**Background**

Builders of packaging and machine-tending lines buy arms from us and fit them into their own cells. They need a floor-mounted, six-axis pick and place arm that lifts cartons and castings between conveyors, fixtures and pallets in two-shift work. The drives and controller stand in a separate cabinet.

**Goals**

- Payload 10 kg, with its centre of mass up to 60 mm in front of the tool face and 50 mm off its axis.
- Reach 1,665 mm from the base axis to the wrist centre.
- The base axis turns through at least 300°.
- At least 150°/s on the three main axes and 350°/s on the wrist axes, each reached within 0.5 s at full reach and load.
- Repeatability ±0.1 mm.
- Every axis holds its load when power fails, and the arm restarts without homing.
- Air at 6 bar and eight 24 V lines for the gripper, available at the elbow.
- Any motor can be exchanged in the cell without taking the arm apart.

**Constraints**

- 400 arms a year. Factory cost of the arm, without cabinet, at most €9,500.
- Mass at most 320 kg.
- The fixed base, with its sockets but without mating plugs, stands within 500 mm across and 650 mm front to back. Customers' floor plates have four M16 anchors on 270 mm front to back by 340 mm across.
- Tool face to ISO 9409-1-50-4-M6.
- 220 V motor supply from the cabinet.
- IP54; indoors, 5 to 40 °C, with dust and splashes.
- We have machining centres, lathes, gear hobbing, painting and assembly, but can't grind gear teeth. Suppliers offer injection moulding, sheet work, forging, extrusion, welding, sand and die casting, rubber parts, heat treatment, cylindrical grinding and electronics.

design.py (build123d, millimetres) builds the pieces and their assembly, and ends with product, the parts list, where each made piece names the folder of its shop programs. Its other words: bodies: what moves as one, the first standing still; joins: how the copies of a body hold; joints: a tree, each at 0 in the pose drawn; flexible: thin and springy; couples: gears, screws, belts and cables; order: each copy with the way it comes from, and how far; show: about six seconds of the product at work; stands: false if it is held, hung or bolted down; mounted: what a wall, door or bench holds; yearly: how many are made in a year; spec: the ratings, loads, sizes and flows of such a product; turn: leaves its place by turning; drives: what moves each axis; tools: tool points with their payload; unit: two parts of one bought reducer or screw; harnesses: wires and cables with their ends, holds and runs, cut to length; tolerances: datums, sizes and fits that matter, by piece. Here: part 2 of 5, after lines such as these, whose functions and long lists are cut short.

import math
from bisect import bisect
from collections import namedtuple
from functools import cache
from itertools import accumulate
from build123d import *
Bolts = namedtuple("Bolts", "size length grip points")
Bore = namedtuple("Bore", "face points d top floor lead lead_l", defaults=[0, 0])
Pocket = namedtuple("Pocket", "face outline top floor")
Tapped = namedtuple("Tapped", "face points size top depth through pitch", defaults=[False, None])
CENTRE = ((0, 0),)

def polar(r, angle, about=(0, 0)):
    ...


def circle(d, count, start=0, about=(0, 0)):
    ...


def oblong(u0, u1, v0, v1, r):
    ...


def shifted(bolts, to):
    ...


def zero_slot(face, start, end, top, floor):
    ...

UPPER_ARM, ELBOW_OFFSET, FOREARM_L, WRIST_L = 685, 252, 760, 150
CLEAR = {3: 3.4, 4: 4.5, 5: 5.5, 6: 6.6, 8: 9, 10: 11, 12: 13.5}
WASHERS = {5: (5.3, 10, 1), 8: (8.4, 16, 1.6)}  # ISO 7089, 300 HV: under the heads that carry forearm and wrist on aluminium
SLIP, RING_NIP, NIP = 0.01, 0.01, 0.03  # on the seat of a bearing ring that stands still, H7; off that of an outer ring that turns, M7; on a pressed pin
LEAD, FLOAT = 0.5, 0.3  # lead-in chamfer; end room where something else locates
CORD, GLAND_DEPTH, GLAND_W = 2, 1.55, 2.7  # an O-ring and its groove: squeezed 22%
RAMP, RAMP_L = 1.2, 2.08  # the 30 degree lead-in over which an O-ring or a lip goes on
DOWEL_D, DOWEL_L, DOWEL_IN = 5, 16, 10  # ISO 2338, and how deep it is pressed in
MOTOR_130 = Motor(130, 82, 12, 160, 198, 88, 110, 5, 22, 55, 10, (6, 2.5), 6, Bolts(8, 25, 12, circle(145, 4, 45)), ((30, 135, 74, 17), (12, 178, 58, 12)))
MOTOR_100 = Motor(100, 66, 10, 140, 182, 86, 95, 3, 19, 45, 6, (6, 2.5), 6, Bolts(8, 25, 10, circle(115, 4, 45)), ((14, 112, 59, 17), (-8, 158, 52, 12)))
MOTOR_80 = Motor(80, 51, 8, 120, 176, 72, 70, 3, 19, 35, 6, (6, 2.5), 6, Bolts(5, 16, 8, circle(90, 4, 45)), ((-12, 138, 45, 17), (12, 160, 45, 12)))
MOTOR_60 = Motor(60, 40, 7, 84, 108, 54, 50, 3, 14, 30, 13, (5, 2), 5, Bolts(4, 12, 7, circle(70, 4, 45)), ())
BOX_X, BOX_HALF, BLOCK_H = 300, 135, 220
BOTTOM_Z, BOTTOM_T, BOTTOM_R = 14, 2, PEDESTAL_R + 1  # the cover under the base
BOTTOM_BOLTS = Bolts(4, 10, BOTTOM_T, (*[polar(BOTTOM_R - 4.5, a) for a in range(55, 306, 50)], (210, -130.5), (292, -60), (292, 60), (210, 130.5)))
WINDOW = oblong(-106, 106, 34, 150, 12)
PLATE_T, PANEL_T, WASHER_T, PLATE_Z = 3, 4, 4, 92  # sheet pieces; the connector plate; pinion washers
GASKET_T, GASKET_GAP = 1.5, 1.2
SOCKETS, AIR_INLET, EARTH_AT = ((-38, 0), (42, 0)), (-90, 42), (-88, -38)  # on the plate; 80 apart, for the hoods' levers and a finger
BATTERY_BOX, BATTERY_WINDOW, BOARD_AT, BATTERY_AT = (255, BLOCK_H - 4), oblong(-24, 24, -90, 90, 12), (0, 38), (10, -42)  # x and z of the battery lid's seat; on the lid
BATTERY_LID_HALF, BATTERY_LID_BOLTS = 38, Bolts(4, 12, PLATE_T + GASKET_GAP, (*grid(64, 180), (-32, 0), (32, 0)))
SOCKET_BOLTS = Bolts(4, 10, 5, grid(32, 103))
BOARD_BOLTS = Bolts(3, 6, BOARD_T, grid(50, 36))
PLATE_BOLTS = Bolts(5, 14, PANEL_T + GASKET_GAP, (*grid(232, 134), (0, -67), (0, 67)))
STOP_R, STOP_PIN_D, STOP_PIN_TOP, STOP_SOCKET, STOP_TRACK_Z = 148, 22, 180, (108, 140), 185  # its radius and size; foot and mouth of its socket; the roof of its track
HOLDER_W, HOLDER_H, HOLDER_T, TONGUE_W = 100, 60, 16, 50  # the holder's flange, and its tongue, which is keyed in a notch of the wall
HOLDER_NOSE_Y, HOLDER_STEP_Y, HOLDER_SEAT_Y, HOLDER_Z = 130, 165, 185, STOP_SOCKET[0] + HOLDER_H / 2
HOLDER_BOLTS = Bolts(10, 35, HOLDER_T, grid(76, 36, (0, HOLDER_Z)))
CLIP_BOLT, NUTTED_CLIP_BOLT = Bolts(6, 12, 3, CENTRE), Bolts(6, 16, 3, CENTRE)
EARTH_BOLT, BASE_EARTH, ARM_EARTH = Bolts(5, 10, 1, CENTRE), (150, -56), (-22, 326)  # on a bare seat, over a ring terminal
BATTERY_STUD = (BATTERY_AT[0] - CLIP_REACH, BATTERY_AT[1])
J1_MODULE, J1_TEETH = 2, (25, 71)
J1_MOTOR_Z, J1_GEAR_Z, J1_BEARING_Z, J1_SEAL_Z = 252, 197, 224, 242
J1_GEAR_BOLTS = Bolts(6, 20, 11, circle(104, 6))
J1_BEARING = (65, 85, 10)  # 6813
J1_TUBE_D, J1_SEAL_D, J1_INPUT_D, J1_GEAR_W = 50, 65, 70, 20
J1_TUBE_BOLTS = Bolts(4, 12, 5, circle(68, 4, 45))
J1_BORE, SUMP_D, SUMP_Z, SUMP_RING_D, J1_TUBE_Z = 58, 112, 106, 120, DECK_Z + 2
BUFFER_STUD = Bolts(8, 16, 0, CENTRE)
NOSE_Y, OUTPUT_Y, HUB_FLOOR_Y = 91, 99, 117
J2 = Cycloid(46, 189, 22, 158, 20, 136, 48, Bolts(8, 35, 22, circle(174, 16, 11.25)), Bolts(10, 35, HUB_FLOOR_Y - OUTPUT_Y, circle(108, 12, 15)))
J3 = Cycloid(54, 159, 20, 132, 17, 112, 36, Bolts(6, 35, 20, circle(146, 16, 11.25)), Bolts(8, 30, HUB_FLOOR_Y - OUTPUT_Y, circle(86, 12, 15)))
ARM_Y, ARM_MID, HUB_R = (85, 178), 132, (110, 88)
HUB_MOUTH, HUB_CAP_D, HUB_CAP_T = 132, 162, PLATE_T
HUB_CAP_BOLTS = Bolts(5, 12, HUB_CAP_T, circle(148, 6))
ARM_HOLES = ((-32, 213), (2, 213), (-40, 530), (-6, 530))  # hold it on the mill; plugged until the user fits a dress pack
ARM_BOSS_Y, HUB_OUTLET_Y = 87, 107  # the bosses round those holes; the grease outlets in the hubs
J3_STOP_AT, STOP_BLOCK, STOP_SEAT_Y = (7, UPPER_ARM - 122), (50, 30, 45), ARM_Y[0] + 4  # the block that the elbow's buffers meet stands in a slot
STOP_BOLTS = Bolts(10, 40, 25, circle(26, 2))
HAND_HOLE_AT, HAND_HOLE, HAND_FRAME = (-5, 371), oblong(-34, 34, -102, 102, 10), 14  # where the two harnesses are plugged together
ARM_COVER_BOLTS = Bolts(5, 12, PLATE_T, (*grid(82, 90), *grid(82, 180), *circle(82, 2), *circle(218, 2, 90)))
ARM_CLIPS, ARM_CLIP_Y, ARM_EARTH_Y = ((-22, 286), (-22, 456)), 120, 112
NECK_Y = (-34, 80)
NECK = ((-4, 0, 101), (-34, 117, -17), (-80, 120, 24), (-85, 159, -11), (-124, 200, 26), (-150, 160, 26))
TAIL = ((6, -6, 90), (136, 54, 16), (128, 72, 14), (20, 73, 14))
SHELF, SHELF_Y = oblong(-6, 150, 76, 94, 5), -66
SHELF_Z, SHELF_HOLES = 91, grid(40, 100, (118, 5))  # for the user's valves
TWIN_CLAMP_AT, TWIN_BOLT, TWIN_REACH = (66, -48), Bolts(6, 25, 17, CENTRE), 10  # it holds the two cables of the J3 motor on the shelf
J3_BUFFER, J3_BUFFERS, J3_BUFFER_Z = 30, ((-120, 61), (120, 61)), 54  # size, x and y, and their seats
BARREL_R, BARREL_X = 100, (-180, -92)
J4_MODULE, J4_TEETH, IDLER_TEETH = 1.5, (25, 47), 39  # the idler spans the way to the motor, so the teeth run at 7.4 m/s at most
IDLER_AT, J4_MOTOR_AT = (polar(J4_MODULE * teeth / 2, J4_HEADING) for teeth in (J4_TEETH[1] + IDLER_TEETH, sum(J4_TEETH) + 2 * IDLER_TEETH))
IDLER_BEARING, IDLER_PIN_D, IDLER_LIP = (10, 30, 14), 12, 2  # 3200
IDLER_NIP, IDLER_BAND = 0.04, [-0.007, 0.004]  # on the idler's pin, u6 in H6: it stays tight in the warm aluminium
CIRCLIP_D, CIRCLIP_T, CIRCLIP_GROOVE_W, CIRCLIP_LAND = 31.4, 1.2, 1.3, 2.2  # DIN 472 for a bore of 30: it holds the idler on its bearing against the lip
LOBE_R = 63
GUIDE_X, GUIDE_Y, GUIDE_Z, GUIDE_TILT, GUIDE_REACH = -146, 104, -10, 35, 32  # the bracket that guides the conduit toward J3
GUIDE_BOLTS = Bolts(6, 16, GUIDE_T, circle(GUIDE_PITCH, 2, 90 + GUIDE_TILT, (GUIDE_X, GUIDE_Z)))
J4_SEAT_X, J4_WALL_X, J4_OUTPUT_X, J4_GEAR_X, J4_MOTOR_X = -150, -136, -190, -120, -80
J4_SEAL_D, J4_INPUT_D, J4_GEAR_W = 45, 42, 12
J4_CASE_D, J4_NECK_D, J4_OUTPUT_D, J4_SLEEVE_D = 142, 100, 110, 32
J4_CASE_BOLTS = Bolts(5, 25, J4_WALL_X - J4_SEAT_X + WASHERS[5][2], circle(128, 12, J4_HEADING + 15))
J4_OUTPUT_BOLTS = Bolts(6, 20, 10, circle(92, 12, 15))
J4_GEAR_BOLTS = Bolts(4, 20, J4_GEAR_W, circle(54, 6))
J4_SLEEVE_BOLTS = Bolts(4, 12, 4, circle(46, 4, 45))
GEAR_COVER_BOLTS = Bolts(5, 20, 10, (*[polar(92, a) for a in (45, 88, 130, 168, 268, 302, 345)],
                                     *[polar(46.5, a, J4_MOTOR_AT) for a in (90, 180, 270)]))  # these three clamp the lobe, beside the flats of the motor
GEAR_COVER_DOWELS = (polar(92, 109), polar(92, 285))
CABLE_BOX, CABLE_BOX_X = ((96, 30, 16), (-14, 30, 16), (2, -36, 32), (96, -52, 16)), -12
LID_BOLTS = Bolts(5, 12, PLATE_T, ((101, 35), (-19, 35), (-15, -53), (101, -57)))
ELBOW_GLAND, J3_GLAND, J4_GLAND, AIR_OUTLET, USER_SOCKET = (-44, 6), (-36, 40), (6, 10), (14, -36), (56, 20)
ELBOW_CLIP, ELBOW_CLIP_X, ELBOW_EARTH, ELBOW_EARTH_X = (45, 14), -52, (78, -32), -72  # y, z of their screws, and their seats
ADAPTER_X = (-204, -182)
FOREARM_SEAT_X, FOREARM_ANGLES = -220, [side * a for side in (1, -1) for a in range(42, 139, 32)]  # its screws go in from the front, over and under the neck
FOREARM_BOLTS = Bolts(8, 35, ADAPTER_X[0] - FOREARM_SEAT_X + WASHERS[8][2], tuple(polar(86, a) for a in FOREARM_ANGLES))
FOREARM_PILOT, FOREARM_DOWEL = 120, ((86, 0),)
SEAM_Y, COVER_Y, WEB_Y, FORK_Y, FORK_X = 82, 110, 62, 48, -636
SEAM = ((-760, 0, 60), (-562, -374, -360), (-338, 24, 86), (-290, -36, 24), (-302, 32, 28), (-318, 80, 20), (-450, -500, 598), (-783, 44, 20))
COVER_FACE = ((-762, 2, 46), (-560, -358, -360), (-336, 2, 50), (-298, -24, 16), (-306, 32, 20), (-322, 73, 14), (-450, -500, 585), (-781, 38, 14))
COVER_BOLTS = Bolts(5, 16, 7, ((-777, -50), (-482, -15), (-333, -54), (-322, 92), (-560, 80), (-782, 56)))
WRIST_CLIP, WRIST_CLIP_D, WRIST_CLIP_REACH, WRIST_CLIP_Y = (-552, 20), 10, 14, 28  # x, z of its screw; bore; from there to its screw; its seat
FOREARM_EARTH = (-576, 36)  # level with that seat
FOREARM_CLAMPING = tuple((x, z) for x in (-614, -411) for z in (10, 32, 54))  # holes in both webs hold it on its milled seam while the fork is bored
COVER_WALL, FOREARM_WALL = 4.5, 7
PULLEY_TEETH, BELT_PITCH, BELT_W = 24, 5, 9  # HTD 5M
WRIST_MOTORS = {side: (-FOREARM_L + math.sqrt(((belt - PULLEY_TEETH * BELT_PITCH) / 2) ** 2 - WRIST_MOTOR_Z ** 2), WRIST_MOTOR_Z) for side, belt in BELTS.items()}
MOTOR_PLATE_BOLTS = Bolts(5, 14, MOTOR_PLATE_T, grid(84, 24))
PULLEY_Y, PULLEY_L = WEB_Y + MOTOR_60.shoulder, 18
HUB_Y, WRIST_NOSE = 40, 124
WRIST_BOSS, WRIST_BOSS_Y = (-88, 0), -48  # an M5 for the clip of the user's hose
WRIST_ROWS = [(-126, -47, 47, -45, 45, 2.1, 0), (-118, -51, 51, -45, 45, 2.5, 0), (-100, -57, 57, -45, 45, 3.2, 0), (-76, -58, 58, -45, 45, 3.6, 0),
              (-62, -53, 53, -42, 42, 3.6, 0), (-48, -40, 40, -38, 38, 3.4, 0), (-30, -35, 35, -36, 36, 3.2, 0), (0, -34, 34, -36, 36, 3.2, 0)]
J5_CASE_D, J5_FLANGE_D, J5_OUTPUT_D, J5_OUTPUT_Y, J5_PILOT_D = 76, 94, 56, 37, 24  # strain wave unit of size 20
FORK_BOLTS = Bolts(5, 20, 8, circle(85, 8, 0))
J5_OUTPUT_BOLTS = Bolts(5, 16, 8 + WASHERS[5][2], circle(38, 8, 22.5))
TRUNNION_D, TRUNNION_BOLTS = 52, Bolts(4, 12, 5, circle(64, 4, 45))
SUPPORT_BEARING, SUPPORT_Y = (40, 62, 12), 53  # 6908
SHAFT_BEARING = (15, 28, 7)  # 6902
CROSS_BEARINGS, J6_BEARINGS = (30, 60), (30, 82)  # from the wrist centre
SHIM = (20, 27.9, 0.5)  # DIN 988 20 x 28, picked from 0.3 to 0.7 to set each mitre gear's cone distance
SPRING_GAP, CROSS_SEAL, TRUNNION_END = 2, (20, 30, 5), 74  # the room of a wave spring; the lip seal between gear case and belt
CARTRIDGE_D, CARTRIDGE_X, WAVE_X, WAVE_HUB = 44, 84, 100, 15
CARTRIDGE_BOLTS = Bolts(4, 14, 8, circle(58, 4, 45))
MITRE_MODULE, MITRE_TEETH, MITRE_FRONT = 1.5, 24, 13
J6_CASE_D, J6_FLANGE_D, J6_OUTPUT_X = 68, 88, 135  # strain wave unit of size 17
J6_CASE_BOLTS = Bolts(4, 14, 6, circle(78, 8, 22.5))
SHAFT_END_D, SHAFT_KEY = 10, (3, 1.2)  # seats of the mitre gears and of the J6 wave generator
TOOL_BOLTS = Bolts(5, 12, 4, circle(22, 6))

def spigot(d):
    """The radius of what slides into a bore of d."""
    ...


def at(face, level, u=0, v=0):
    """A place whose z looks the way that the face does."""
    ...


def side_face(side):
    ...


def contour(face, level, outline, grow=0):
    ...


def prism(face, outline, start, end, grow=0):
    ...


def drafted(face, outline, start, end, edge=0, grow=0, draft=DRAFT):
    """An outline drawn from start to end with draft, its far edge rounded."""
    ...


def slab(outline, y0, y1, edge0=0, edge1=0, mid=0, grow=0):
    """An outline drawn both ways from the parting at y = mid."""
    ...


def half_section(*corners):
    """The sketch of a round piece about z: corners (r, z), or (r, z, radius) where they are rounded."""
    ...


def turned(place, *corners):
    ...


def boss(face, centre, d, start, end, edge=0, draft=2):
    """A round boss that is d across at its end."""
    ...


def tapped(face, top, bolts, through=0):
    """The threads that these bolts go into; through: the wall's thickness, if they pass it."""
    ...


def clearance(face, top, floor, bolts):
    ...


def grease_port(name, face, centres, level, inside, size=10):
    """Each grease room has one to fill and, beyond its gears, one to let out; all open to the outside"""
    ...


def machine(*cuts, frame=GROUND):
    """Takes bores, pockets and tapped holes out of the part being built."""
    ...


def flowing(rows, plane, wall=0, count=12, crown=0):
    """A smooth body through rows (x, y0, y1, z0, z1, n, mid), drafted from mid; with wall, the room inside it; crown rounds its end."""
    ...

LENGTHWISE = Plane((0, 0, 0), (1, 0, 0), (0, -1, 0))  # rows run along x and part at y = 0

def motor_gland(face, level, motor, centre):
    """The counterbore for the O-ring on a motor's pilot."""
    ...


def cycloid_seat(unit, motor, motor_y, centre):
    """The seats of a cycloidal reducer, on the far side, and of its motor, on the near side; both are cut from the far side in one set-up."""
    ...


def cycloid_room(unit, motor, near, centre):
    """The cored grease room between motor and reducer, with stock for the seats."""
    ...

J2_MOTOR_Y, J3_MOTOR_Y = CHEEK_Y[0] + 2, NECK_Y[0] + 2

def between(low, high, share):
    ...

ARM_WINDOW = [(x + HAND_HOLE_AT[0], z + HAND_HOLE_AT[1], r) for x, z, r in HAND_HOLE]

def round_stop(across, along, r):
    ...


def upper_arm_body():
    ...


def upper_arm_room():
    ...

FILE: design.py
def hub_cuts(unit, z, r):
    centre = (0, z)
    return dict(
        nose_recess=Bore("-y", (centre,), unit.case_d + 6, ARM_Y[0] - 1, NOSE_Y + 2),
        seat=Bore("-y", (centre,), unit.output_d, NOSE_Y + 2, OUTPUT_Y, LEAD),
        holes=clearance("-y", OUTPUT_Y, HUB_FLOOR_Y + 3, shifted(unit.output_bolts, centre)),
        grease_room=Bore("-y", (centre,), 56, OUTPUT_Y, HUB_OUTLET_Y + 5),
        **grease_port("outlet", "+x", ((HUB_OUTLET_Y, z),), r - 3, 25),
        floor=Bore("+y", (centre,), HUB_MOUTH - 4, HUB_FLOOR_Y + 3, HUB_FLOOR_Y),
        cap_face=Bore("+y", (centre,), HUB_CAP_D + 8, ARM_Y[1] + 3, ARM_Y[1]),
        cap_threads=tapped("+y", ARM_Y[1], shifted(HUB_CAP_BOLTS, centre)))


HUB_CUTS = (hub_cuts(J2, 0, HUB_R[0]), hub_cuts(J3, UPPER_ARM, HUB_R[1]))
ARM_CUTS = dict(
    near_holes=Bore("-y", ARM_HOLES, 7, ARM_Y[0], ARM_MID - 20),
    far_holes=Bore("+y", ARM_HOLES, 7, ARM_Y[1], ARM_MID + 20),
    j2_zero_slot=zero_slot("-y", (0, HUB_R[0] + 4), (0, 158), ARM_Y[0] - 1, ARM_Y[0] + 4),
    j3_zero_slot=zero_slot("-y", (10 - HUB_R[1], UPPER_ARM), (-6 - HUB_R[1], UPPER_ARM), ARM_Y[0] - 1, ARM_Y[0] + 4),
    stop_slot=Pocket("-y", round_stop(STOP_BLOCK[0] + 0.05, STOP_BLOCK[1] + 20, 8), ARM_Y[0] - 2, STOP_SEAT_Y),
    stop_threads=tapped("-y", STOP_SEAT_Y, shifted(STOP_BOLTS, J3_STOP_AT)),
    cover_face=Pocket("+y", [(x, z, r + HAND_FRAME + 4) for x, z, r in ARM_WINDOW], ARM_Y[1] + 3, ARM_Y[1]),
    cover_threads=tapped("+y", ARM_Y[1], shifted(ARM_COVER_BOLTS, HAND_HOLE_AT)),
    clip_seats=Bore("+y", ARM_CLIPS, 20, ARM_CLIP_Y + 3, ARM_CLIP_Y),
    clip_threads=tapped("+y", ARM_CLIP_Y, CLIP_BOLT._replace(points=ARM_CLIPS)),
    earth_seat=Bore("+y", (ARM_EARTH,), 20, ARM_EARTH_Y + 3, ARM_EARTH_Y),
    earth_thread=tapped("+y", ARM_EARTH_Y, shifted(EARTH_BOLT, ARM_EARTH)))


def make_upper_arm():
    with BuildPart() as arm:
        add(upper_arm_body())
        add(upper_arm_room(), mode=Mode.SUBTRACT)
        machine(*HUB_CUTS[0].values(), *HUB_CUTS[1].values(), *ARM_CUTS.values())
    return arm.part


J4_AXIS = (0, ELBOW_OFFSET)
J4_PINION_AT, J4_IDLER_AT = ((y, z + ELBOW_OFFSET) for y, z in (J4_MOTOR_AT, IDLER_AT))


@cache
def elbow_body():
    (near, far), (front, back) = NECK_Y, BARREL_X
    with BuildPart() as body:
        add(slab(NECK, near, far, 20, 8))
        add(slab(TAIL, near + 10, far - 4, 6, 4))
        add(slab(SHELF, SHELF_Y, far - 2, 2, 2))
        add(slab(((16, -88, 20), (20, -110, 16)), near + 4, 14, 4, 4))  # lug for the axis label
        add(turned(at("+x", 0, *J4_AXIS), (0, front), (BARREL_R, front), (BARREL_R, back), (0, back)))
        add(drafted("+x", ((*J4_PINION_AT, LOBE_R), (-10, J4_PINION_AT[1] + 10, LOBE_R + 12)), back - 6, -146, 18, draft=3))
        add(boss("+x", J4_PINION_AT, 2 * LOBE_R - 2, back - 12, back, draft=0))
        add(drafted("+y", oblong(front + 4, back - 4, ELBOW_OFFSET + 14, ELBOW_OFFSET + 30, 5), -88, -BARREL_R - 4, 3))  # rib along the barrel
        add(drafted("+y", oblong(-174, -128, ELBOW_OFFSET + GUIDE_Z - 34, ELBOW_OFFSET + GUIDE_Z + 34, 8), 84, GUIDE_Y + 2))
        # lightening pockets and the notches of the buffers, on the far side
        add(drafted("+y", ((-70, 98, 9), (-110, 145, 9), (-149, 145, 9), (-126, 92, 8), (-114, 73, -10), (-92, 70, 9)), far + 1, 2, 4, draft=2), mode=Mode.SUBTRACT)
        for side in (-1, 1):
            add(drafted("+y", oblong(*sorted((side * 97, side * 170)), -70, J3_BUFFER_Z - 2, 6), far + 1, 40, 3), mode=Mode.SUBTRACT)
        add(drafted("+y", ((-105, 42, 7), (-115, 42, 7), (-105, 18, 7)), 44, 6, 3), mode=Mode.SUBTRACT)
        add(drafted("+y", ((92, 65, 8), (70, 66, 7), (84, 51, 7)), far + 1, 4, 3), mode=Mode.SUBTRACT)
    return body.part


ELBOW_CUTS = dict(
    **cycloid_seat(J3, MOTOR_100, J3_MOTOR_Y, (0, 0)),
    j4_seat=Bore("-x", (J4_AXIS,), J4_CASE_D, BARREL_X[0], J4_SEAT_X, RAMP, RAMP_L),
    j4_way=Bore("-x", (J4_AXIS,), J4_NECK_D + 2, J4_SEAT_X, J4_WALL_X, LEAD),
    j4_holes=clearance("-x", J4_SEAT_X, J4_WALL_X, shifted(J4_CASE_BOLTS, J4_AXIS)),
    gear_room=Bore("+x", (J4_AXIS,), 170, BARREL_X[1], J4_WALL_X, LEAD),
    pinion_room=Bore("+x", (J4_PINION_AT,), 74, BARREL_X[1], J4_WALL_X + 4),
    idler_room=Bore("+x", (J4_IDLER_AT,), 68, BARREL_X[1], J4_WALL_X + 4),
    idler_seat=Bore("+x", (J4_IDLER_AT,), IDLER_PIN_D, J4_WALL_X, J4_SEAT_X - 1),
    cover_threads=tapped("+x", BARREL_X[1], shifted(GEAR_COVER_BOLTS, J4_AXIS)),
    dowels=Bore("+x", tuple((y, z + ELBOW_OFFSET) for y, z in GEAR_COVER_DOWELS), DOWEL_D, BARREL_X[1], BARREL_X[1] - DOWEL_IN),
    **grease_port("j3_grease", "+z", ((8, 12),), 96, 40),
    guide_face=Pocket("+y", oblong(-180, -122, ELBOW_OFFSET - 50, ELBOW_OFFSET + 30, 5), GUIDE_Y + 3, GUIDE_Y),
    guide_threads=tapped("+y", GUIDE_Y, shifted(GUIDE_BOLTS, J4_AXIS)),
    shelf_face=Pocket("+z", oblong(46, 176, -90, 98, 12), SHELF_Z + 5, SHELF_Z),
    shelf_threads=Tapped("+z", SHELF_HOLES, 6, SHELF_Z, 8),
    clamp_thread=tapped("+z", SHELF_Z, shifted(TWIN_BOLT, TWIN_CLAMP_AT)),
    buffer_seats=Bore("-z", J3_BUFFERS, J3_BUFFER + 4, J3_BUFFER_Z - 6, J3_BUFFER_Z),
    buffer_threads=tapped("-z", J3_BUFFER_Z, BUFFER_STUD._replace(points=J3_BUFFERS)),
    j4_zero_slot=zero_slot("-x", polar(BARREL_R - 14, 90, J4_AXIS), polar(BARREL_R + 4, 90, J4_AXIS), BARREL_X[0], BARREL_X[0] + 4),
    zero_slot=zero_slot("+y", (-89, 0), (-104, 0), NECK_Y[1] + 1, NECK_Y[1] - 4))


def make_elbow_housing():
    with BuildPart() as housing:
        add(elbow_body())
        add(cycloid_room(J3, MOTOR_100, NECK_Y[0], (0, 0)), mode=Mode.SUBTRACT)
        machine(*ELBOW_CUTS.values())
    return housing.part


@cache
def gear_cover_body(stock=0):
    face = BARREL_X[1] - stock
    with BuildPart() as body:
        add(turned(at("+x", 0), (0, face), (BARREL_R, face), (BARREL_R - 1, -72, 8), (0, -72)))
        add(turned(at("+x", 0, *J4_MOTOR_AT), (0, face), (LOBE_R, face), (LOBE_R - 3, 8, 3), (0, 8)))
        add(drafted("+x", CABLE_BOX, face, CABLE_BOX_X + stock, grow=stock * math.tan(math.radians(1)), draft=1))
        add(boss("-x", J4_MOTOR_AT, 107, 9, J4_MOTOR_X + 2, draft=1.2), mode=Mode.SUBTRACT)
        add(drafted("+x", ((81, 15, 22), (1, 15, 22), (15, -23, 36), (81, -37, 22)), CABLE_BOX_X + 4, J4_MOTOR_X, 4), mode=Mode.SUBTRACT)
        add([boss("+x", p, 16, J4_MOTOR_X - 2, seat + 2) for p, seat in ((ELBOW_CLIP, ELBOW_CLIP_X), (ELBOW_EARTH, ELBOW_EARTH_X))])
    return body.part


GEAR_COVER_CUTS = dict(
    motor_face=Bore("+x", (J4_MOTOR_AT,), 105, J4_MOTOR_X + 3, J4_MOTOR_X),
    motor_gland=motor_gland("+x", J4_MOTOR_X, MOTOR_80, J4_MOTOR_AT),
    motor_seat=Bore("-x", (J4_MOTOR_AT,), MOTOR_80.pilot, BARREL_X[1], J4_MOTOR_X + 2, LEAD),
    motor_threads=tapped("-x", BARREL_X[1], shifted(MOTOR_80.bolts, J4_MOTOR_AT), J4_MOTOR_X + 2 - BARREL_X[1]),
    seal_seat=Bore("-x", CENTRE, J4_SEAL_D, BARREL_X[1], BARREL_X[1] + 7, LEAD),
    sleeve_way=Bore("-x", CENTRE, J4_SLEEVE_D + 4, BARREL_X[1] + 7, J4_MOTOR_X + 1),
    holes=clearance("-x", BARREL_X[1], -72, GEAR_COVER_BOLTS),
    counterbores=Bore("+x", GEAR_COVER_BOLTS.points, 10, -71, BARREL_X[1] + GEAR_COVER_BOLTS.grip),
    dowels=Bore("-x", GEAR_COVER_DOWELS, DOWEL_D + 0.03, BARREL_X[1], BARREL_X[1] + 8),
    **grease_port("j4_grease", "+x", (polar(68, 110), polar(79, 283)), -74, BARREL_X[1]),
    lid_threads=tapped("+x", CABLE_BOX_X, LID_BOLTS),
    gland_spot=Bore("+y", (ELBOW_GLAND,), 48, 113, 109),
    gland_thread=Tapped("+y", (ELBOW_GLAND,), 32, 109, 9, True, 1.5),
    cable_spot=Bore("-z", (J3_GLAND,), 36, -69, -65),
    cable_thread=Tapped("-z", (J3_GLAND,), 25, -65, 9, True, 1.5),
    clip_seat=Bore("+x", (ELBOW_CLIP,), 20, ELBOW_CLIP_X + 3, ELBOW_CLIP_X),
    clip_thread=tapped("+x", ELBOW_CLIP_X, shifted(CLIP_BOLT, ELBOW_CLIP)),
    earth_seat=Bore("+x", (ELBOW_EARTH,), 20, ELBOW_EARTH_X + 3, ELBOW_EARTH_X),
    earth_thread=tapped("+x", ELBOW_EARTH_X, shifted(EARTH_BOLT, ELBOW_EARTH)))


def make_gear_cover():
    with BuildPart() as cover:
        add(gear_cover_body())
        machine(*GEAR_COVER_CUTS.values())
    return cover.part


CROWN = ((0, 3.6), (40, 2.5), (66, 1.2), (SEAM_Y + 2, -0.2))  # y, and how far the forearm stands outside its seam there


@cache
def forearm_body():
    with BuildPart() as body:
        for side in (-1, 1):
            add(Solid.make_loft([contour("+y", side * y, SEAM, grow) for y, grow in CROWN]))
        add(turned(at("+x", 0), (0, ADAPTER_X[0]), (BARREL_R, ADAPTER_X[0]), (BARREL_R, -228, 6), (76, -234, 10), (70, -300), (0, -300)))
        add(slab(oblong(-252, -208, -34, 26, 10), -106, 106, 6, 6))  # lugs for the axis label and the user's hose clips
        add(slab(oblong(FOREARM_SEAT_X + 1, ADAPTER_X[0] - 4, BARREL_R - 10, BARREL_R + 11, 3), -9, 9, 2, 2))  # pointer of J4
        for side in (-1, 1):  # belt channels
            channel = drafted("+y", SEAM, side * (SEAM_Y + 3), side * (WEB_Y + 2), 0, -FOREARM_WALL)
            add(channel.cut(*[boss("+y", p, 11, side * WEB_Y, side * (SEAM_Y + 4)) for p in COVER_BOLTS.points]), mode=Mode.SUBTRACT)
    return body.part


def motor_window(side):
    x, z = WRIST_MOTORS[side]
    return oblong(x - 35, x + 35, z - 32, z + 32, 8)


HAND_WINDOWS = {-1: oblong(-604, -528, 0, 60, 16), 1: oblong(-392, -290, -34, 60, 20)}  # by side


@cache
def forearm_room():
    inner = ((-608, 10, 20), (-562, -374, -363), (-338, 24, 83), (-298, -33, 22), (-322, 75, 21), (-450, -500, 595), (-608, 53, 20))
    with BuildPart() as room:
        add(slab(inner, 6 - WEB_Y, WEB_Y - 6, 5, 5))
        for side in (-1, 1):
            add([boss("+y", p, 12, side * WEB_Y, side * (WEB_Y - 13), 2) for p in shifted(MOTOR_PLATE_BOLTS, WRIST_MOTORS[side]).points], mode=Mode.SUBTRACT)
            add(prism("+y", motor_window(side), side * 40, side * (WEB_Y + 3)))
            add(prism("+y", HAND_WINDOWS[side], side * 40, side * (WEB_Y + 3)))
        add(turned(at("+x", 0), (0, ADAPTER_X[0] + 4), (57, ADAPTER_X[0] + 4), (57, -250), (50, -310), (0, -310)))
        add([boss("+y", p, 16, WEB_Y, WRIST_CLIP_Y - 2) for p in (WRIST_CLIP, FOREARM_EARTH)], mode=Mode.SUBTRACT)
    return room.part


def fork_gap():
    return prism("+z", oblong(-860, FORK_X, -FORK_Y, FORK_Y, 24), -100, 120)


def forearm_scoop():
    """The oval hollow in the underside."""
    place = Pos(-455, 0, -38) * Rot(0, 18, 0)
    return Solid.make_loft([Wire([Edge.make_ellipse(a, b, Plane.XY.offset(z))]) for z, a, b in ((-30, 70, 38), (14, 58, 26))]).moved(place)


def scoop_wall():
    place = Pos(-455, 0, -38) * Rot(0, 18, 0)
    return Solid.make_loft([Wire([Edge.make_ellipse(a, b, Plane.XY.offset(z))]) for z, a, b in ((-30, 77, 45), (21, 63, 31))]).moved(place)


SEAM_FACE = oblong(-840, -258, -90, 120, 5)


def fork_cuts(side):
    face, (x, z), j5 = side_face(side), WRIST_MOTORS[side], (-FOREARM_L, 0)
    return dict(
        seam=Pocket(face, SEAM_FACE, side * (SEAM_Y + 3), side * SEAM_Y),
        cover_threads=tapped(face, side * SEAM_Y, COVER_BOLTS),
        clamping=Bore(face, FOREARM_CLAMPING, 7, side * (WEB_Y + 2), side * (WEB_Y - 7)),
        flange_seat=Bore(face, (j5,), J5_FLANGE_D + 1, side * SEAM_Y, side * WEB_Y),
        bore=Bore(face, (j5,), J5_CASE_D, side * WEB_Y, side * (FORK_Y - 1), LEAD),
        flange_threads=tapped(face, side * WEB_Y, shifted(FORK_BOLTS, j5), WEB_Y - FORK_Y),
        plate_seat=Pocket(face, oblong(x - 54, x + 54, z - 33, z + 33, 12), side * SEAM_Y, side * WEB_Y),
        plate_threads=tapped(face, side * WEB_Y, shifted(MOTOR_PLATE_BOLTS, (x, z)), 13))


FORK_CUTS = {side: fork_cuts(side) for side in (-1, 1)}
FOREARM_CUTS = dict(
    pilot=Bore("+x", CENTRE, FOREARM_PILOT, ADAPTER_X[0], ADAPTER_X[0] - 6, LEAD),
    holes=clearance("+x", ADAPTER_X[0], FOREARM_SEAT_X, FOREARM_BOLTS),
    screw_seats=Bore("+x", tuple(polar(117, a) for a in FOREARM_ANGLES), 80, FOREARM_SEAT_X, FOREARM_SEAT_X - 20),
    dowel=Bore("+x", FOREARM_DOWEL, DOWEL_D, ADAPTER_X[0], ADAPTER_X[0] - DOWEL_IN),
    zero_slot=zero_slot("-x", (FORK_Y - 6, 0), (WEB_Y - 2, 0), -FOREARM_L - 64, -FOREARM_L - 57),
    user_threads=Tapped("+y", circle(30, 2, 90, (-230, -4)), 6, 106, 10),
    post_seats=Bore("-y", (WRIST_CLIP, FOREARM_EARTH), 20, WRIST_CLIP_Y - 3, WRIST_CLIP_Y),
    clip_thread=tapped("-y", WRIST_CLIP_Y, shifted(CLIP_BOLT, WRIST_CLIP)),
    earth_thread=tapped("-y", WRIST_CLIP_Y, shifted(EARTH_BOLT, FOREARM_EARTH)))


def make_forearm():
    with BuildPart() as forearm:
        add(forearm_body())
        add([forearm_room() - scoop_wall(), fork_gap(), forearm_scoop()], mode=Mode.SUBTRACT)
        machine(*FORK_CUTS[-1].values(), *FORK_CUTS[1].values(), *FOREARM_CUTS.values())
    return forearm.part


def cover_shell(side, wall=0):
    rings = [(SEAM_Y - 2 - bool(wall), 0), (SEAM_Y + 10, 0.1), (COVER_Y - 4 - wall * 0.7, 0.78), (COVER_Y - wall, 1 - wall / 25)]
    return Solid.make_loft([contour("+y", side * y, between(SEAM, COVER_FACE, t), -wall) for y, t in rings], True)


def cover_room(side):
    return cover_shell(side, COVER_WALL).cut(*[boss("+y", p, 14, side * COVER_Y, side * (SEAM_Y - 5), draft=4) for p in COVER_BOLTS.points])


def cover_cuts(side):
    seat = side * (SEAM_Y + COVER_BOLTS.grip)
    return dict(seam=Pocket(side_face(-side), SEAM_FACE, side * (SEAM_Y - 3), side * SEAM_Y), counterbores=Bore(side_face(side), COVER_BOLTS.points, 10, side * COVER_Y, seat),
                holes=clearance(side_face(-side), side * SEAM_Y, seat, COVER_BOLTS))


def make_near_cover():
    with BuildPart() as cover:
        add(cover_shell(-1))
        add(cover_room(-1), mode=Mode.SUBTRACT)
        machine(*cover_cuts(-1).values())
    return cover.part


def make_far_cover():
    with BuildPart() as cover:
        add(make_near_cover())
        mirror(about=Plane.XZ, mode=Mode.REPLACE)
    return cover.part

@cache
def wrist_casting():
    with BuildPart() as body:
        add(flowing(WRIST_ROWS, LENGTHWISE, count=20))
        add(turned(at("+y", 0), (0, -HUB_Y - 2), (41, -HUB_Y - 2, 3), (42.5, 0), (41, HUB_Y + 2, 3), (0, HUB_Y + 2)))
        add(boss("-y", WRIST_BOSS, 20, -HUB_Y, WRIST_BOSS_Y, 1.5))
    return body.part


def wrist_room():  # for the mitre gears
    return turned(at("+y", 0), (0, -26), (30, -26, 3), (30, 26, 3), (0, 26))


WRIST_CUTS = dict(
    near_face=Bore("-y", CENTRE, 88, -HUB_Y - 3, -HUB_Y),
    output_face=Bore("-y", CENTRE, J5_OUTPUT_D + 1, -HUB_Y, -J5_OUTPUT_Y),
    output_seat=Bore("+y", CENTRE, J5_PILOT_D, -25, -HUB_Y),  # bored in line with the trunnion's seat
    clip_thread=Tapped("-y", (WRIST_BOSS,), 5, WRIST_BOSS_Y, 8),
    output_holes=clearance("-y", -J5_OUTPUT_Y, -25, J5_OUTPUT_BOLTS),
    far_face=Bore("+y", CENTRE, 88, HUB_Y + 3, HUB_Y),
    trunnion_seat=Bore("+y", CENTRE, TRUNNION_D, HUB_Y, 25, RAMP, RAMP_L),
    screw_floor=Bore("+y", CENTRE, 50, -25, J5_OUTPUT_BOLTS.grip - WASHERS[5][2] - J5_OUTPUT_Y),
    trunnion_threads=tapped("+y", HUB_Y, TRUNNION_BOLTS),
    nose=Bore("-x", CENTRE, 110, -131, -WRIST_NOSE),
    reducer_seat=Bore("-x", CENTRE, J6_CASE_D, -WRIST_NOSE, -CARTRIDGE_X, RAMP, RAMP_L),
    reducer_threads=tapped("-x", -WRIST_NOSE, J6_CASE_BOLTS),
    cartridge_seat=Bore("-x", CENTRE, CARTRIDGE_D, -CARTRIDGE_X, -18, LEAD),
    zero_slot=zero_slot("+y", (-WRIST_NOSE - 6, 0), (-54, 0), 46, HUB_Y + 0.5),
    **grease_port("filler", "+z", CENTRE, 39.5, 26),
    **grease_port("outlet", "-z", CENTRE, -39.5, -26))


def make_wrist_body():
    with BuildPart() as wrist:
        add(wrist_casting())
        add(wrist_room(), mode=Mode.SUBTRACT)
        machine(*WRIST_CUTS.values())
    return wrist.part


# ================================================================ gears and pulleys
def tooth_flank(module, teeth, backlash):
    """Radius and half the tooth's angle along a 20 degree involute, from root to tip."""
    pitch = module * teeth / 2
    base, root, tip = pitch * math.cos(math.radians(20)), pitch - 1.25 * module, pitch + module
    involute = lambda r: math.tan(a := math.acos(min(base / r, 1))) - a
    half = lambda r: (math.pi * module / 2 - backlash) / (2 * pitch) + involute(pitch) - involute(r)
    low = max(base, root + 0.35 * module)
    return [(root, half(root) + 0.15 * module / root)] + [(r, half(r)) for r in (low, (low + tip) / 2, tip)]


def gear_sketch(module, teeth):
    edges, flank = [], tooth_flank(module, teeth, BACKLASH)
    for k in range(teeth):
        up, down, onward = ([polar(r, 360 * n / teeth + way * math.degrees(a)) for r, a in flank] for n, way in ((k, -1), (k, 1), (k + 1, -1)))
        edges += [Edge.make_line(*up[:2]), Edge.make_three_point_arc(*up[1:]), Edge.make_line(up[3], down[3]), Edge.make_three_point_arc(*down[:0:-1]),
                  Edge.make_line(down[1], down[0]), Edge.make_line(down[0], onward[0])]
    return Face(Wire(edges))


def cut_teeth(module, teeth, start, end):
    gaps = Face(Wire.make_circle(module * (teeth / 2 + 3))) - gear_sketch(module, teeth)
    extrude(gaps.moved(Pos(0, 0, start)), end - start, (0, 0, 1), mode=Mode.SUBTRACT)


def keyway_reach(bore, key):
    return bore / 2 + key[1] + 0.3


def cut_keyway(bore, key, start, end):  # DIN 6885
    with Locations((0, 0, start)):
        Box(keyway_reach(bore, key), key[0], end - start, align=(Align.MIN, Align.CENTER, Align.MIN), mode=Mode.SUBTRACT)


def eased(*corners):
    """Corners (r, z); one with a third number is chamfered by so much."""
    out = []
    for before, here, after in zip(corners[-1:] + corners, corners, corners[1:] + corners[:1]):
        toward = lambda other: tuple(h + (o - h) * here[2] / math.dist(here[:2], other[:2]) for h, o in zip(here[:2], other))
        out += [toward(before), toward(after)] if len(here) == 3 else [here]
    return out


def spin(section):
    revolve(half_section(*section), Axis.Z)


# The spur gears are cut from tempered bar and finish-hobbed last, so no heat moves their flanks.
BACKLASH = 0.04  # off each tooth: 0.1 arc minute at J1, 0.5 at J4
PINIONS = {1: (MOTOR_130, J1_MODULE, J1_TEETH[0], J1_MOTOR_Z - J1_GEAR_Z + 1, J1_GEAR_W + 2),  # motor, module, teeth, end, width
           4: (MOTOR_80, J4_MODULE, J4_TEETH[0], J4_MOTOR_X - J4_GEAR_X + 1, J4_GEAR_W + 2)}


def pinion_section(joint):
    motor, module, teeth, end, width = PINIONS[joint]
    bore, hub, tip = motor.shaft / 2 + 0.01, motor.shaft / 2 + 6.5, module * (teeth / 2 + 1)
    return eased((bore, motor.shoulder, LEAD), (hub, motor.shoulder, LEAD), (hub, end - width), (tip, end - width), (tip, end, LEAD), (bore, end))


def make_pinion(joint):
    motor, module, teeth, end, width = PINIONS[joint]
    with BuildPart() as pinion:
        spin(pinion_section(joint))
        cut_teeth(module, teeth, end - width, end)
        cut_keyway(motor.shaft, motor.key, motor.shoulder, end)
    return pinion.part


def make_j1_pinion():
    return make_pinion(1)


def make_j4_pinion():
    return make_pinion(4)


def j1_gear_section():
    tip, seat, shoulder, pilot = J1_MODULE * (J1_TEETH[1] / 2 + 1), J1_BEARING[0] / 2 + 0.005, J1_BEARING_Z - J1_GEAR_Z, J1_INPUT_D / 2
    top = shoulder + J1_BEARING[2]
    return eased((pilot, 0, LEAD), (tip, 0), (tip, J1_GEAR_W, LEAD), (35.5, J1_GEAR_W), (35.5, shoulder), (seat, shoulder), (seat, top, LEAD), (28, top), (28, 5), (pilot, 5))


J1_GEAR_CUTS = dict(holes=clearance("+z", J1_GEAR_W, 0, J1_GEAR_BOLTS), counterbores=Bore("+z", J1_GEAR_BOLTS.points, 11, J1_GEAR_W, J1_GEAR_BOLTS.grip))


def make_j1_gear():
    with BuildPart() as gear:
        spin(j1_gear_section())
        cut_teeth(J1_MODULE, J1_TEETH[1], 0, J1_GEAR_W)
        machine(*J1_GEAR_CUTS.values())
    return gear.part


J4_TIP, IDLER_TIP, IDLER_SEAT, IDLER_W = J4_MODULE * (J4_TEETH[1] / 2 + 1), J4_MODULE * (IDLER_TEETH / 2 + 1), (IDLER_BEARING[1] - RING_NIP) / 2, IDLER_BEARING[2]
J4_GEAR_SECTION = eased((J4_INPUT_D / 2, 0, LEAD), (J4_TIP, 0), (J4_TIP, J4_GEAR_W, LEAD), (J4_INPUT_D / 2, J4_GEAR_W))
J4_GEAR_CUTS = dict(holes=clearance("+z", J4_GEAR_W, 0, J4_GEAR_BOLTS))
IDLER_END, CIRCLIP_GROOVE = IDLER_W + CIRCLIP_GROOVE_W + CIRCLIP_LAND, Bore("+z", CENTRE, CIRCLIP_D, IDLER_W + CIRCLIP_GROOVE_W, IDLER_W)
IDLER_SECTION = eased((IDLER_SEAT - 2, -IDLER_LIP), (IDLER_TIP, -IDLER_LIP), (IDLER_TIP, IDLER_END, LEAD), (IDLER_SEAT, IDLER_END, LEAD), (IDLER_SEAT, 0), (IDLER_SEAT - 2, 0))


def make_j4_gear():
    with BuildPart() as gear:
        spin(J4_GEAR_SECTION)
        cut_teeth(J4_MODULE, J4_TEETH[1], 0, J4_GEAR_W)
        machine(*J4_GEAR_CUTS.values())
    return gear.part


def make_j4_idler():
    with BuildPart() as idler:
        spin(IDLER_SECTION)
        cut_teeth(J4_MODULE, IDLER_TEETH, -IDLER_LIP, IDLER_END)
        machine(CIRCLIP_GROOVE)
    return idler.part


PULLEY_R, PULLEY_RIM, PULLEY_BORE, TOOTH_Z = 18.5, 22, MOTOR_60.shaft / 2 + 0.01, PULLEY_L - BELT_W - 2
GROOVE_DEPTH, GROOVE_R, TIP_R, TIP_ANGLE = 2.2, 1.65, 0.5, 6.9  # the HTD 5M groove, ISO 13050 type H: 3.3 wide, flared 7 degrees, with rounded tips
GROOVES = [((*polar(PULLEY_R - TIP_R, a - TIP_ANGLE), TIP_R), (*polar(PULLEY_R - GROOVE_DEPTH + GROOVE_R, a), -GROOVE_R), (*polar(PULLEY_R - TIP_R, a + TIP_ANGLE), TIP_R))
           for a in range(0, 360, 360 // PULLEY_TEETH)]
PULLEY_OUTLINE = [ring for groove in GROOVES for ring in groove]
PULLEY_SECTION = eased((PULLEY_BORE, 0, LEAD), (PULLEY_RIM, 0, LEAD), (PULLEY_RIM, TOOTH_Z - 0.5), (PULLEY_R + 0.5, TOOTH_Z), (PULLEY_R, TOOTH_Z), (PULLEY_R, PULLEY_L), (PULLEY_BORE, PULLEY_L))


def make_pulley():
    with BuildPart() as pulley:
        spin(PULLEY_SECTION)
        with BuildSketch(Plane.XY.offset(TOOTH_Z)):
            Circle(PULLEY_RIM)
        extrude(amount=PULLEY_L, mode=Mode.SUBTRACT)
        with BuildSketch(Plane.XY.offset(TOOTH_Z)):
            add(Face(contour("+z", 0, PULLEY_OUTLINE)))
            Circle(PULLEY_BORE, mode=Mode.SUBTRACT)
        extrude(amount=PULLEY_L - TOOTH_Z)
        cut_keyway(MOTOR_60.shaft, MOTOR_60.key, 0, PULLEY_L)
    return pulley.part


# ================================================================ turned pieces
def spigot_groove(r, z):
    return (r, z - GLAND_W / 2), (r - GLAND_DEPTH, z - GLAND_W / 2), (r - GLAND_DEPTH, z + GLAND_W / 2), (r, z + GLAND_W / 2)


def round_piece(section, cuts, groove=None):
    with BuildPart() as piece:
        spin(section)
        if groove:
            revolve(half_section(*spigot_groove(*groove)), Axis.Z, mode=Mode.SUBTRACT)
        if cuts:
            machine(*cuts.values())
    return piece.part


def sleeve_section(d, bore, flange_d, flange_t, length):
    return eased((bore / 2, -flange_t, LEAD), (flange_d / 2, -flange_t, LEAD), (flange_d / 2, 0), (spigot(d), 0), (spigot(d), length - RAMP_L), (spigot(d) - RAMP, length),
                 (bore / 2, length, LEAD))


def liner_section(d, bore, length):
    """One of the two acetal liners that are pressed into a cable tube from its ends; the first corner is the rounded mouth."""
    inside, outside, collar, end = bore / 2 - LINER_WALL, (bore + LINER_NIP) / 2, d / 2 - 1.5, (length - 1) / 2
    return (inside, -LINER_COLLAR, LINER_MOUTH), (collar, -LINER_COLLAR), (collar, 0), (outside, 0), (outside, end - 1.5), (outside - LEAD, end), (inside + LEAD, end), (inside, end - 1.5)


J1_TUBE_BORE, J1_TUBE_L, J4_TUBE_BORE, J4_TUBE_L = 42, J1_MOTOR_Z - J1_TUBE_Z - 2, 25, 130
LINER_WALL, LINER_NIP, LINER_COLLAR, LINER_MOUTH = 2, 0.15, 4, 3.5
J1_LINER_SECTION = liner_section(J1_TUBE_D, J1_TUBE_BORE, J1_TUBE_BOLTS.grip + J1_TUBE_L)
J4_LINER_SECTION = liner_section(J4_SLEEVE_D, J4_TUBE_BORE, J4_SLEEVE_BOLTS.grip + J4_TUBE_L)
J1_TUBE_SECTION = sleeve_section(J1_TUBE_D, J1_TUBE_BORE, 78, J1_TUBE_BOLTS.grip, J1_TUBE_L)
J1_TUBE_CUTS = dict(holes=clearance("-z", -J1_TUBE_BOLTS.grip, 0, J1_TUBE_BOLTS))
J4_TUBE_SECTION = sleeve_section(J4_SLEEVE_D, J4_TUBE_BORE, 56, J4_SLEEVE_BOLTS.grip, J4_TUBE_L)
J4_TUBE_CUTS = dict(holes=clearance("-z", -J4_SLEEVE_BOLTS.grip, 0, J4_SLEEVE_BOLTS))
J1_TUBE_GROOVE, J4_TUBE_GROOVE = (spigot(J1_TUBE_D), 8), (spigot(J4_SLEEVE_D), 10)  # radius and level
STOP_PIN_SECTION = eased((0, STOP_SOCKET[0]), ((STOP_PIN_D + NIP) / 2, STOP_SOCKET[0], 1), ((STOP_PIN_D + NIP) / 2, STOP_PIN_TOP, 1), (0, STOP_PIN_TOP))
HOLDER_CUTS = dict(
    **{name: Pocket("-y", oblong(*sorted((side * TONGUE_W / 2, side * (HOLDER_W / 2 + 2))), STOP_SOCKET[0] - 12, STOP_SOCKET[0] + HOLDER_H + 12, 11), HOLDER_NOSE_Y, HOLDER_SEAT_Y)
       for name, side in (("left_cheek", -1), ("right_cheek", 1))},
    step=Pocket("-y", oblong(-HOLDER_W / 2, HOLDER_W / 2, STOP_SOCKET[1], STOP_SOCKET[0] + HOLDER_H + 2, 11), HOLDER_NOSE_Y, HOLDER_STEP_Y),
    holes=clearance("+y", HOLDER_SEAT_Y + HOLDER_T, HOLDER_SEAT_Y, HOLDER_BOLTS),
    sight_hole=Bore("+y", ((0, STOP_SOCKET[1] + 14),), 16, HOLDER_SEAT_Y + HOLDER_T, HOLDER_STEP_Y),
    socket=Bore("+z", ((0, STOP_R),), STOP_PIN_D, *STOP_SOCKET[::-1]))
STOP_BLOCK_CUTS = dict(holes=clearance("+z", STOP_BLOCK[2], 0, STOP_BOLTS), counterbores=Bore("+z", STOP_BOLTS.points, 18, STOP_BLOCK[2], STOP_BOLTS.grip))


def make_j1_tube():
    return round_piece(J1_TUBE_SECTION, J1_TUBE_CUTS, J1_TUBE_GROOVE)


def make_j4_tube():
    return round_piece(J4_TUBE_SECTION, J4_TUBE_CUTS, J4_TUBE_GROOVE)


def make_j1_liner():
    return round_piece(J1_LINER_SECTION, {})


def make_j4_liner():
    return round_piece(J4_LINER_SECTION, {})


def make_stop_holder():
    with BuildPart() as holder:
        with Locations((0, HOLDER_NOSE_Y, HOLDER_Z)):
            Box(HOLDER_W, HOLDER_SEAT_Y + HOLDER_T - HOLDER_NOSE_Y, HOLDER_H, align=(Align.CENTER, Align.MIN, Align.CENTER))
        machine(*HOLDER_CUTS.values())
    return holder.part


def make_stop_pin():
    return round_piece(STOP_PIN_SECTION, {})


def make_stop_block():
    with BuildPart() as block:
        Box(*STOP_BLOCK, align=(Align.CENTER, Align.CENTER, Align.MIN))
        machine(*STOP_BLOCK_CUTS.values())
    return block.part


ADAPTER_T, ADAPTER_FLOOR, ADAPTER_PILOT = ADAPTER_X[1] - ADAPTER_X[0], J4_OUTPUT_X - ADAPTER_X[0], 5
J4_FLANGE_SECTION = eased((J4_SLEEVE_D / 2, RAMP_L - ADAPTER_PILOT), (J4_SLEEVE_D / 2 + RAMP, -ADAPTER_PILOT),
                          (spigot(FOREARM_PILOT), -ADAPTER_PILOT, LEAD), (spigot(FOREARM_PILOT), 0), (BARREL_R - 1, 0, 1),
                          (BARREL_R - 1, ADAPTER_T, 1), (J4_OUTPUT_D / 2, ADAPTER_T, LEAD), (J4_OUTPUT_D / 2, ADAPTER_FLOOR), (J4_SLEEVE_D / 2, ADAPTER_FLOOR))
J4_FLANGE_CUTS = dict(
    forearm_threads=tapped("-z", 0, FOREARM_BOLTS, ADAPTER_T),
    zero_slot=zero_slot("+z", (0, BARREL_R - 14), (0, BARREL_R + 4), ADAPTER_T, ADAPTER_T - 4),
    dowel=Bore("-z", FOREARM_DOWEL, DOWEL_D + 0.03, 0, 8),
    output_holes=clearance("-z", -ADAPTER_PILOT, ADAPTER_FLOOR, J4_OUTPUT_BOLTS),
    output_counterbores=Bore("-z", J4_OUTPUT_BOLTS.points, 11, -ADAPTER_PILOT, ADAPTER_FLOOR - J4_OUTPUT_BOLTS.grip),
    tube_threads=tapped("-z", -ADAPTER_PILOT, J4_SLEEVE_BOLTS))


def make_j4_flange():
    return round_piece(J4_FLANGE_SECTION, J4_FLANGE_CUTS)


IDLER_PIN_IN, IDLER_PIN_END = J4_SEAT_X + 1, J4_GEAR_X + IDLER_W - 0.5
IDLER_FIT_X = (IDLER_PIN_IN + J4_WALL_X) / 2
IDLER_WASHER = (5.3, 15, 2)  # DIN 7349
IDLER_BOLT = Bolts(5, 12, IDLER_WASHER[2] + J4_GEAR_X + IDLER_W - IDLER_PIN_END, CENTRE)
IDLER_THREAD = tapped("+z", IDLER_PIN_END, IDLER_BOLT)
IDLER_PIN_SECTION = eased((0, IDLER_PIN_IN), ((IDLER_PIN_D + IDLER_NIP) / 2, IDLER_PIN_IN, LEAD), ((IDLER_PIN_D + IDLER_NIP) / 2, J4_WALL_X), (8, J4_WALL_X), (8, J4_GEAR_X, LEAD),
                          (spigot(IDLER_BEARING[0]), J4_GEAR_X), (spigot(IDLER_BEARING[0]), IDLER_PIN_END, LEAD), (0, IDLER_PIN_END))


def make_idler_pin():
    return round_piece(IDLER_PIN_SECTION, dict(end=IDLER_THREAD))


def bearing_bore(first, second, mouth):
    """Back down a housing in which two 6902 slide: the first lies on a shim, and a wave spring under the second preloads both."""
    r, low, high = (SHAFT_BEARING[1] + SLIP) / 2, first + SHAFT_BEARING[2] + SHIM[2], second - SPRING_GAP
    return (r, mouth, LEAD), (r, high), (11.5, high), (11.5, low), (r, low), (r, first, LEAD)


SUPPORT_JOURNAL, SUPPORT_SEAT, SUPPORT_END = SUPPORT_BEARING[0] / 2 + 0.005, (SUPPORT_BEARING[1] + SLIP) / 2, SUPPORT_Y + SUPPORT_BEARING[2] + 0.5
CROSS_SEAL_Y = TRUNNION_END - LEAD - CROSS_SEAL[2]
TRUNNION_SECTION = eased((spigot(TRUNNION_D), CROSS_BEARINGS[0], LEAD), (spigot(TRUNNION_D), HUB_Y), (37, HUB_Y), (37, HUB_Y + TRUNNION_BOLTS.grip, LEAD),
                         (22.5, HUB_Y + TRUNNION_BOLTS.grip), (22.5, SUPPORT_Y), (SUPPORT_JOURNAL, SUPPORT_Y), (SUPPORT_JOURNAL, SUPPORT_END), (19.5, SUPPORT_END + 2),
                         (19.5, TRUNNION_END, LEAD), (CROSS_SEAL[1] / 2, TRUNNION_END, LEAD), (CROSS_SEAL[1] / 2, CROSS_SEAL_Y), *bearing_bore(*CROSS_BEARINGS, CROSS_SEAL_Y))
TRUNNION_GROOVE, FACE_RING_D, CARTRIDGE_END = (spigot(TRUNNION_D), HUB_Y - 5), 60, WAVE_X + 2
TRUNNION_CUTS = dict(holes=clearance("+z", HUB_Y + TRUNNION_BOLTS.grip, HUB_Y, TRUNNION_BOLTS))
CARTRIDGE_BACK = CARTRIDGE_END - CARTRIDGE_BOLTS.grip
CARTRIDGE_SECTION = eased((spigot(CARTRIDGE_D), J6_BEARINGS[0], 1), (spigot(CARTRIDGE_D), CARTRIDGE_BACK), (33.5, CARTRIDGE_BACK, LEAD), (33.5, CARTRIDGE_END),
                          (spigot(CARTRIDGE_D), CARTRIDGE_END), (spigot(CARTRIDGE_D), CARTRIDGE_END + 3, LEAD), (16, CARTRIDGE_END + 3, LEAD), (16, CARTRIDGE_BACK - 4),
                          *bearing_bore(*J6_BEARINGS, CARTRIDGE_BACK - 4))  # centred in the J6 reducer's case and screwed to it
CARTRIDGE_CUTS = dict(holes=clearance("+z", CARTRIDGE_END, CARTRIDGE_BACK, CARTRIDGE_BOLTS))
SUPPORT_SECTION = eased((SUPPORT_SEAT, SUPPORT_Y - 1, LEAD), (spigot(J5_CASE_D), SUPPORT_Y - 1, LEAD), (spigot(J5_CASE_D), WEB_Y), (J5_FLANGE_D / 2, WEB_Y),
                        (J5_FLANGE_D / 2, WEB_Y + FORK_BOLTS.grip, LEAD), (28.5, WEB_Y + FORK_BOLTS.grip), (28.5, SUPPORT_END),
                        (SUPPORT_SEAT, SUPPORT_END))  # the outer ring floats in it: the J5 reducer alone locates the wrist
SUPPORT_CUTS = dict(holes=clearance("+z", WEB_Y + FORK_BOLTS.grip, WEB_Y, FORK_BOLTS))


def make_trunnion():
    return round_piece(TRUNNION_SECTION, TRUNNION_CUTS, TRUNNION_GROOVE)


def make_j6_housing():
    return round_piece(CARTRIDGE_SECTION, CARTRIDGE_CUTS)


def make_support_housing():
    return round_piece(SUPPORT_SECTION, SUPPORT_CUTS)


def shaft_section(bearings, collar, end_d, end):  # the mitre gear is clamped on the step, not on the bearing
    seat, journal, tail, last = SHAFT_END_D / 2 - 0.01, SHAFT_BEARING[0] / 2 + 0.003, end_d / 2 - 0.01, bearings[1] + SHAFT_BEARING[2]
    return eased((0, SHAFT_TIP), (seat, SHAFT_TIP, LEAD), (seat, bearings[0]), (journal, bearings[0], LEAD), (journal, last), (COLLAR_R, last), *collar,
                 (tail, collar[-1][1]), (tail, end, LEAD), (0, end))


def cross_shaft_section(stock=0):
    """The lip runs at 5 m/s on a track that is hardened to 55 HRC and plunge ground"""
    r, (low, high) = CROSS_SEAL[0] / 2 + stock, SEAL_TRACK
    return shaft_section(CROSS_BEARINGS, ((r, low), (r, high), (COLLAR_R, PULLEY_Y)), MOTOR_60.shaft, PULLEY_END)


SHAFT_TIP, SHAFT_END, KEY_L, PULLEY_END = MITRE_FRONT + 0.5, WAVE_X + WAVE_HUB - 0.5, 12, WEB_Y + MOTOR_60.shaft_l
MITRE_WASHER = (4.3, 12, 1.6)  # DIN 7349; the same washer and screw clamp the J6 wave generator on its collar
MITRE_BOLT, PULLEY_BOLT = Bolts(4, 10, MITRE_WASHER[2] + SHAFT_TIP - MITRE_FRONT, CENTRE), Bolts(5, 12, PLATE_T + PULLEY_Y + PULLEY_L - PULLEY_END, CENTRE)
COLLAR_R, SEAL_TRACK = 9, (CROSS_SEAL_Y - 0.5, PULLEY_Y - 2)
J6_SHAFT_SECTION = shaft_section(J6_BEARINGS, ((COLLAR_R, WAVE_X, LEAD),), SHAFT_END_D, SHAFT_END)
MITRE_SEAT, PULLEY_SEAT, WAVE_SEAT = (SHAFT_END_D, SHAFT_KEY, 22), (MOTOR_60.shaft, MOTOR_60.key, 83), (SHAFT_END_D, SHAFT_KEY, WAVE_X + WAVE_HUB / 2)  # diameter, key, its middle
MITRE_THREAD, WAVE_THREAD, PULLEY_THREAD = tapped("-z", SHAFT_TIP, MITRE_BOLT), tapped("+z", SHAFT_END, MITRE_BOLT), tapped("+z", PULLEY_END, PULLEY_BOLT)


def key_floor(d, key, middle):
    return Plane((d / 2 + key[1] - key[0], 0, middle), (0, 0, 1), (1, 0, 0))


def keyed_shaft(section, seats, ends):
    with BuildPart() as shaft:
        spin(section)
        for seat in seats:
            with BuildSketch(key_floor(*seat)):
                SlotOverall(KEY_L, seat[1][0])
            extrude(amount=seat[1][0], mode=Mode.SUBTRACT)
        machine(*ends)
    return shaft.part


def make_cross_shaft():
    return keyed_shaft(cross_shaft_section(), (MITRE_SEAT, PULLEY_SEAT), (MITRE_THREAD, PULLEY_THREAD))


def make_j6_shaft():
    return keyed_shaft(J6_SHAFT_SECTION, (MITRE_SEAT, WAVE_SEAT), (MITRE_THREAD, WAVE_THREAD))


# the tool face is ISO 9409-1-50-4-M6: pilot 31.5 H7, rim 63 h8 and 6 high, four M6 and a dowel 6 H7 on a circle of 50
TOOL_T, TOOL_RIM_H = WRIST_L - J6_OUTPUT_X, 6
TOOL_SECTION = eased((6, 0, LEAD), (J6_FLANGE_D / 2, 0, LEAD), (J6_FLANGE_D / 2, TOOL_T - TOOL_RIM_H, 1), (31.48, TOOL_T - TOOL_RIM_H), (31.48, TOOL_T, LEAD), (15.75, TOOL_T, LEAD),
                     (15.75, TOOL_BOLTS.grip), (6, TOOL_BOLTS.grip))
TOOL_CUTS = dict(holes=clearance("+z", TOOL_BOLTS.grip, 0, TOOL_BOLTS), threads=Tapped("+z", circle(50, 4, 45), 6, TOOL_T, TOOL_T, True),
                 dowel=Bore("+z", circle(50, 1, -90), 6, TOOL_T, TOOL_T - 8), zero_slot=zero_slot("-z", (J6_FLANGE_D / 2 - 4, 0), (J6_FLANGE_D / 2 + 6, 0), 0, 6))


def make_tool_flange():
    return round_piece(TOOL_SECTION, TOOL_CUTS)


# ================================================================ sheet pieces: outline (or a diameter), thickness, windows, cut holes, drilled holes
Sheet = namedtuple("Sheet", "outline t windows holes drilled", defaults=[(), (), ()])
CONNECTOR_PLATE = Sheet(oblong(-124, 124, -75, 75, 8), PANEL_T, [oblong(u - 17.5, u + 17.5, -41, 41, 2) for u, _ in SOCKETS],  # cut-outs for size 16B
                        [(PLATE_BOLTS.points, CLEAR[5]), ((AIR_INLET,), 14.3)],
                        [*[tapped("+z", PANEL_T, shifted(SOCKET_BOLTS, p), PANEL_T) for p in SOCKETS], Bore("+z", (EARTH_AT,), 6, PANEL_T, 0)])
BATTERY_LID = Sheet(oblong(-BATTERY_LID_HALF, BATTERY_LID_HALF, -108, 108, 8), PLATE_T, (), [(BATTERY_LID_BOLTS.points, CLEAR[4])],
                    [Bore("+z", tuple((BOARD_AT[0] + v, BOARD_AT[1] + u) for u, v in BOARD_BOLTS.points), 4.2, PLATE_T, 0), Bore("+z", (BATTERY_STUD,), 6, PLATE_T, 0)])
LID_GASKET = Sheet(BATTERY_LID.outline, GASKET_T, [BATTERY_WINDOW], BATTERY_LID.holes)
ARM_COVER = Sheet([(u, v, r + HAND_FRAME) for u, v, r in HAND_HOLE], PLATE_T, (), [(ARM_COVER_BOLTS.points, CLEAR[5])])
PLATE_GASKET = Sheet(CONNECTOR_PLATE.outline, GASKET_T, [[(y, z - PLATE_Z, r) for y, z, r in WINDOW]], [(PLATE_BOLTS.points, CLEAR[5])])
BOTTOM_COVER = Sheet(((123, BOX_HALF + 4, -4), (0, 0, BOTTOM_R), (123, -BOX_HALF - 4, -4), (BOX_X - 9, 8 - BOX_HALF, 8), (BOX_X - 9, BOX_HALF - 8, 8)), BOTTOM_T, (),
                     [(BOTTOM_BOLTS.points, CLEAR[4])])
HUB_CAP = Sheet(HUB_CAP_D, HUB_CAP_T, (), [(HUB_CAP_BOLTS.points, CLEAR[5]), (CENTRE, 32.4)])
ELBOW_LID = Sheet([(u, v, r - 1.5) for u, v, r in CABLE_BOX], PLATE_T, (), [(LID_BOLTS.points, CLEAR[5]), ((AIR_OUTLET,), 14.3), ((USER_SOCKET,), 16.3), ((J4_GLAND,), 25.4)])
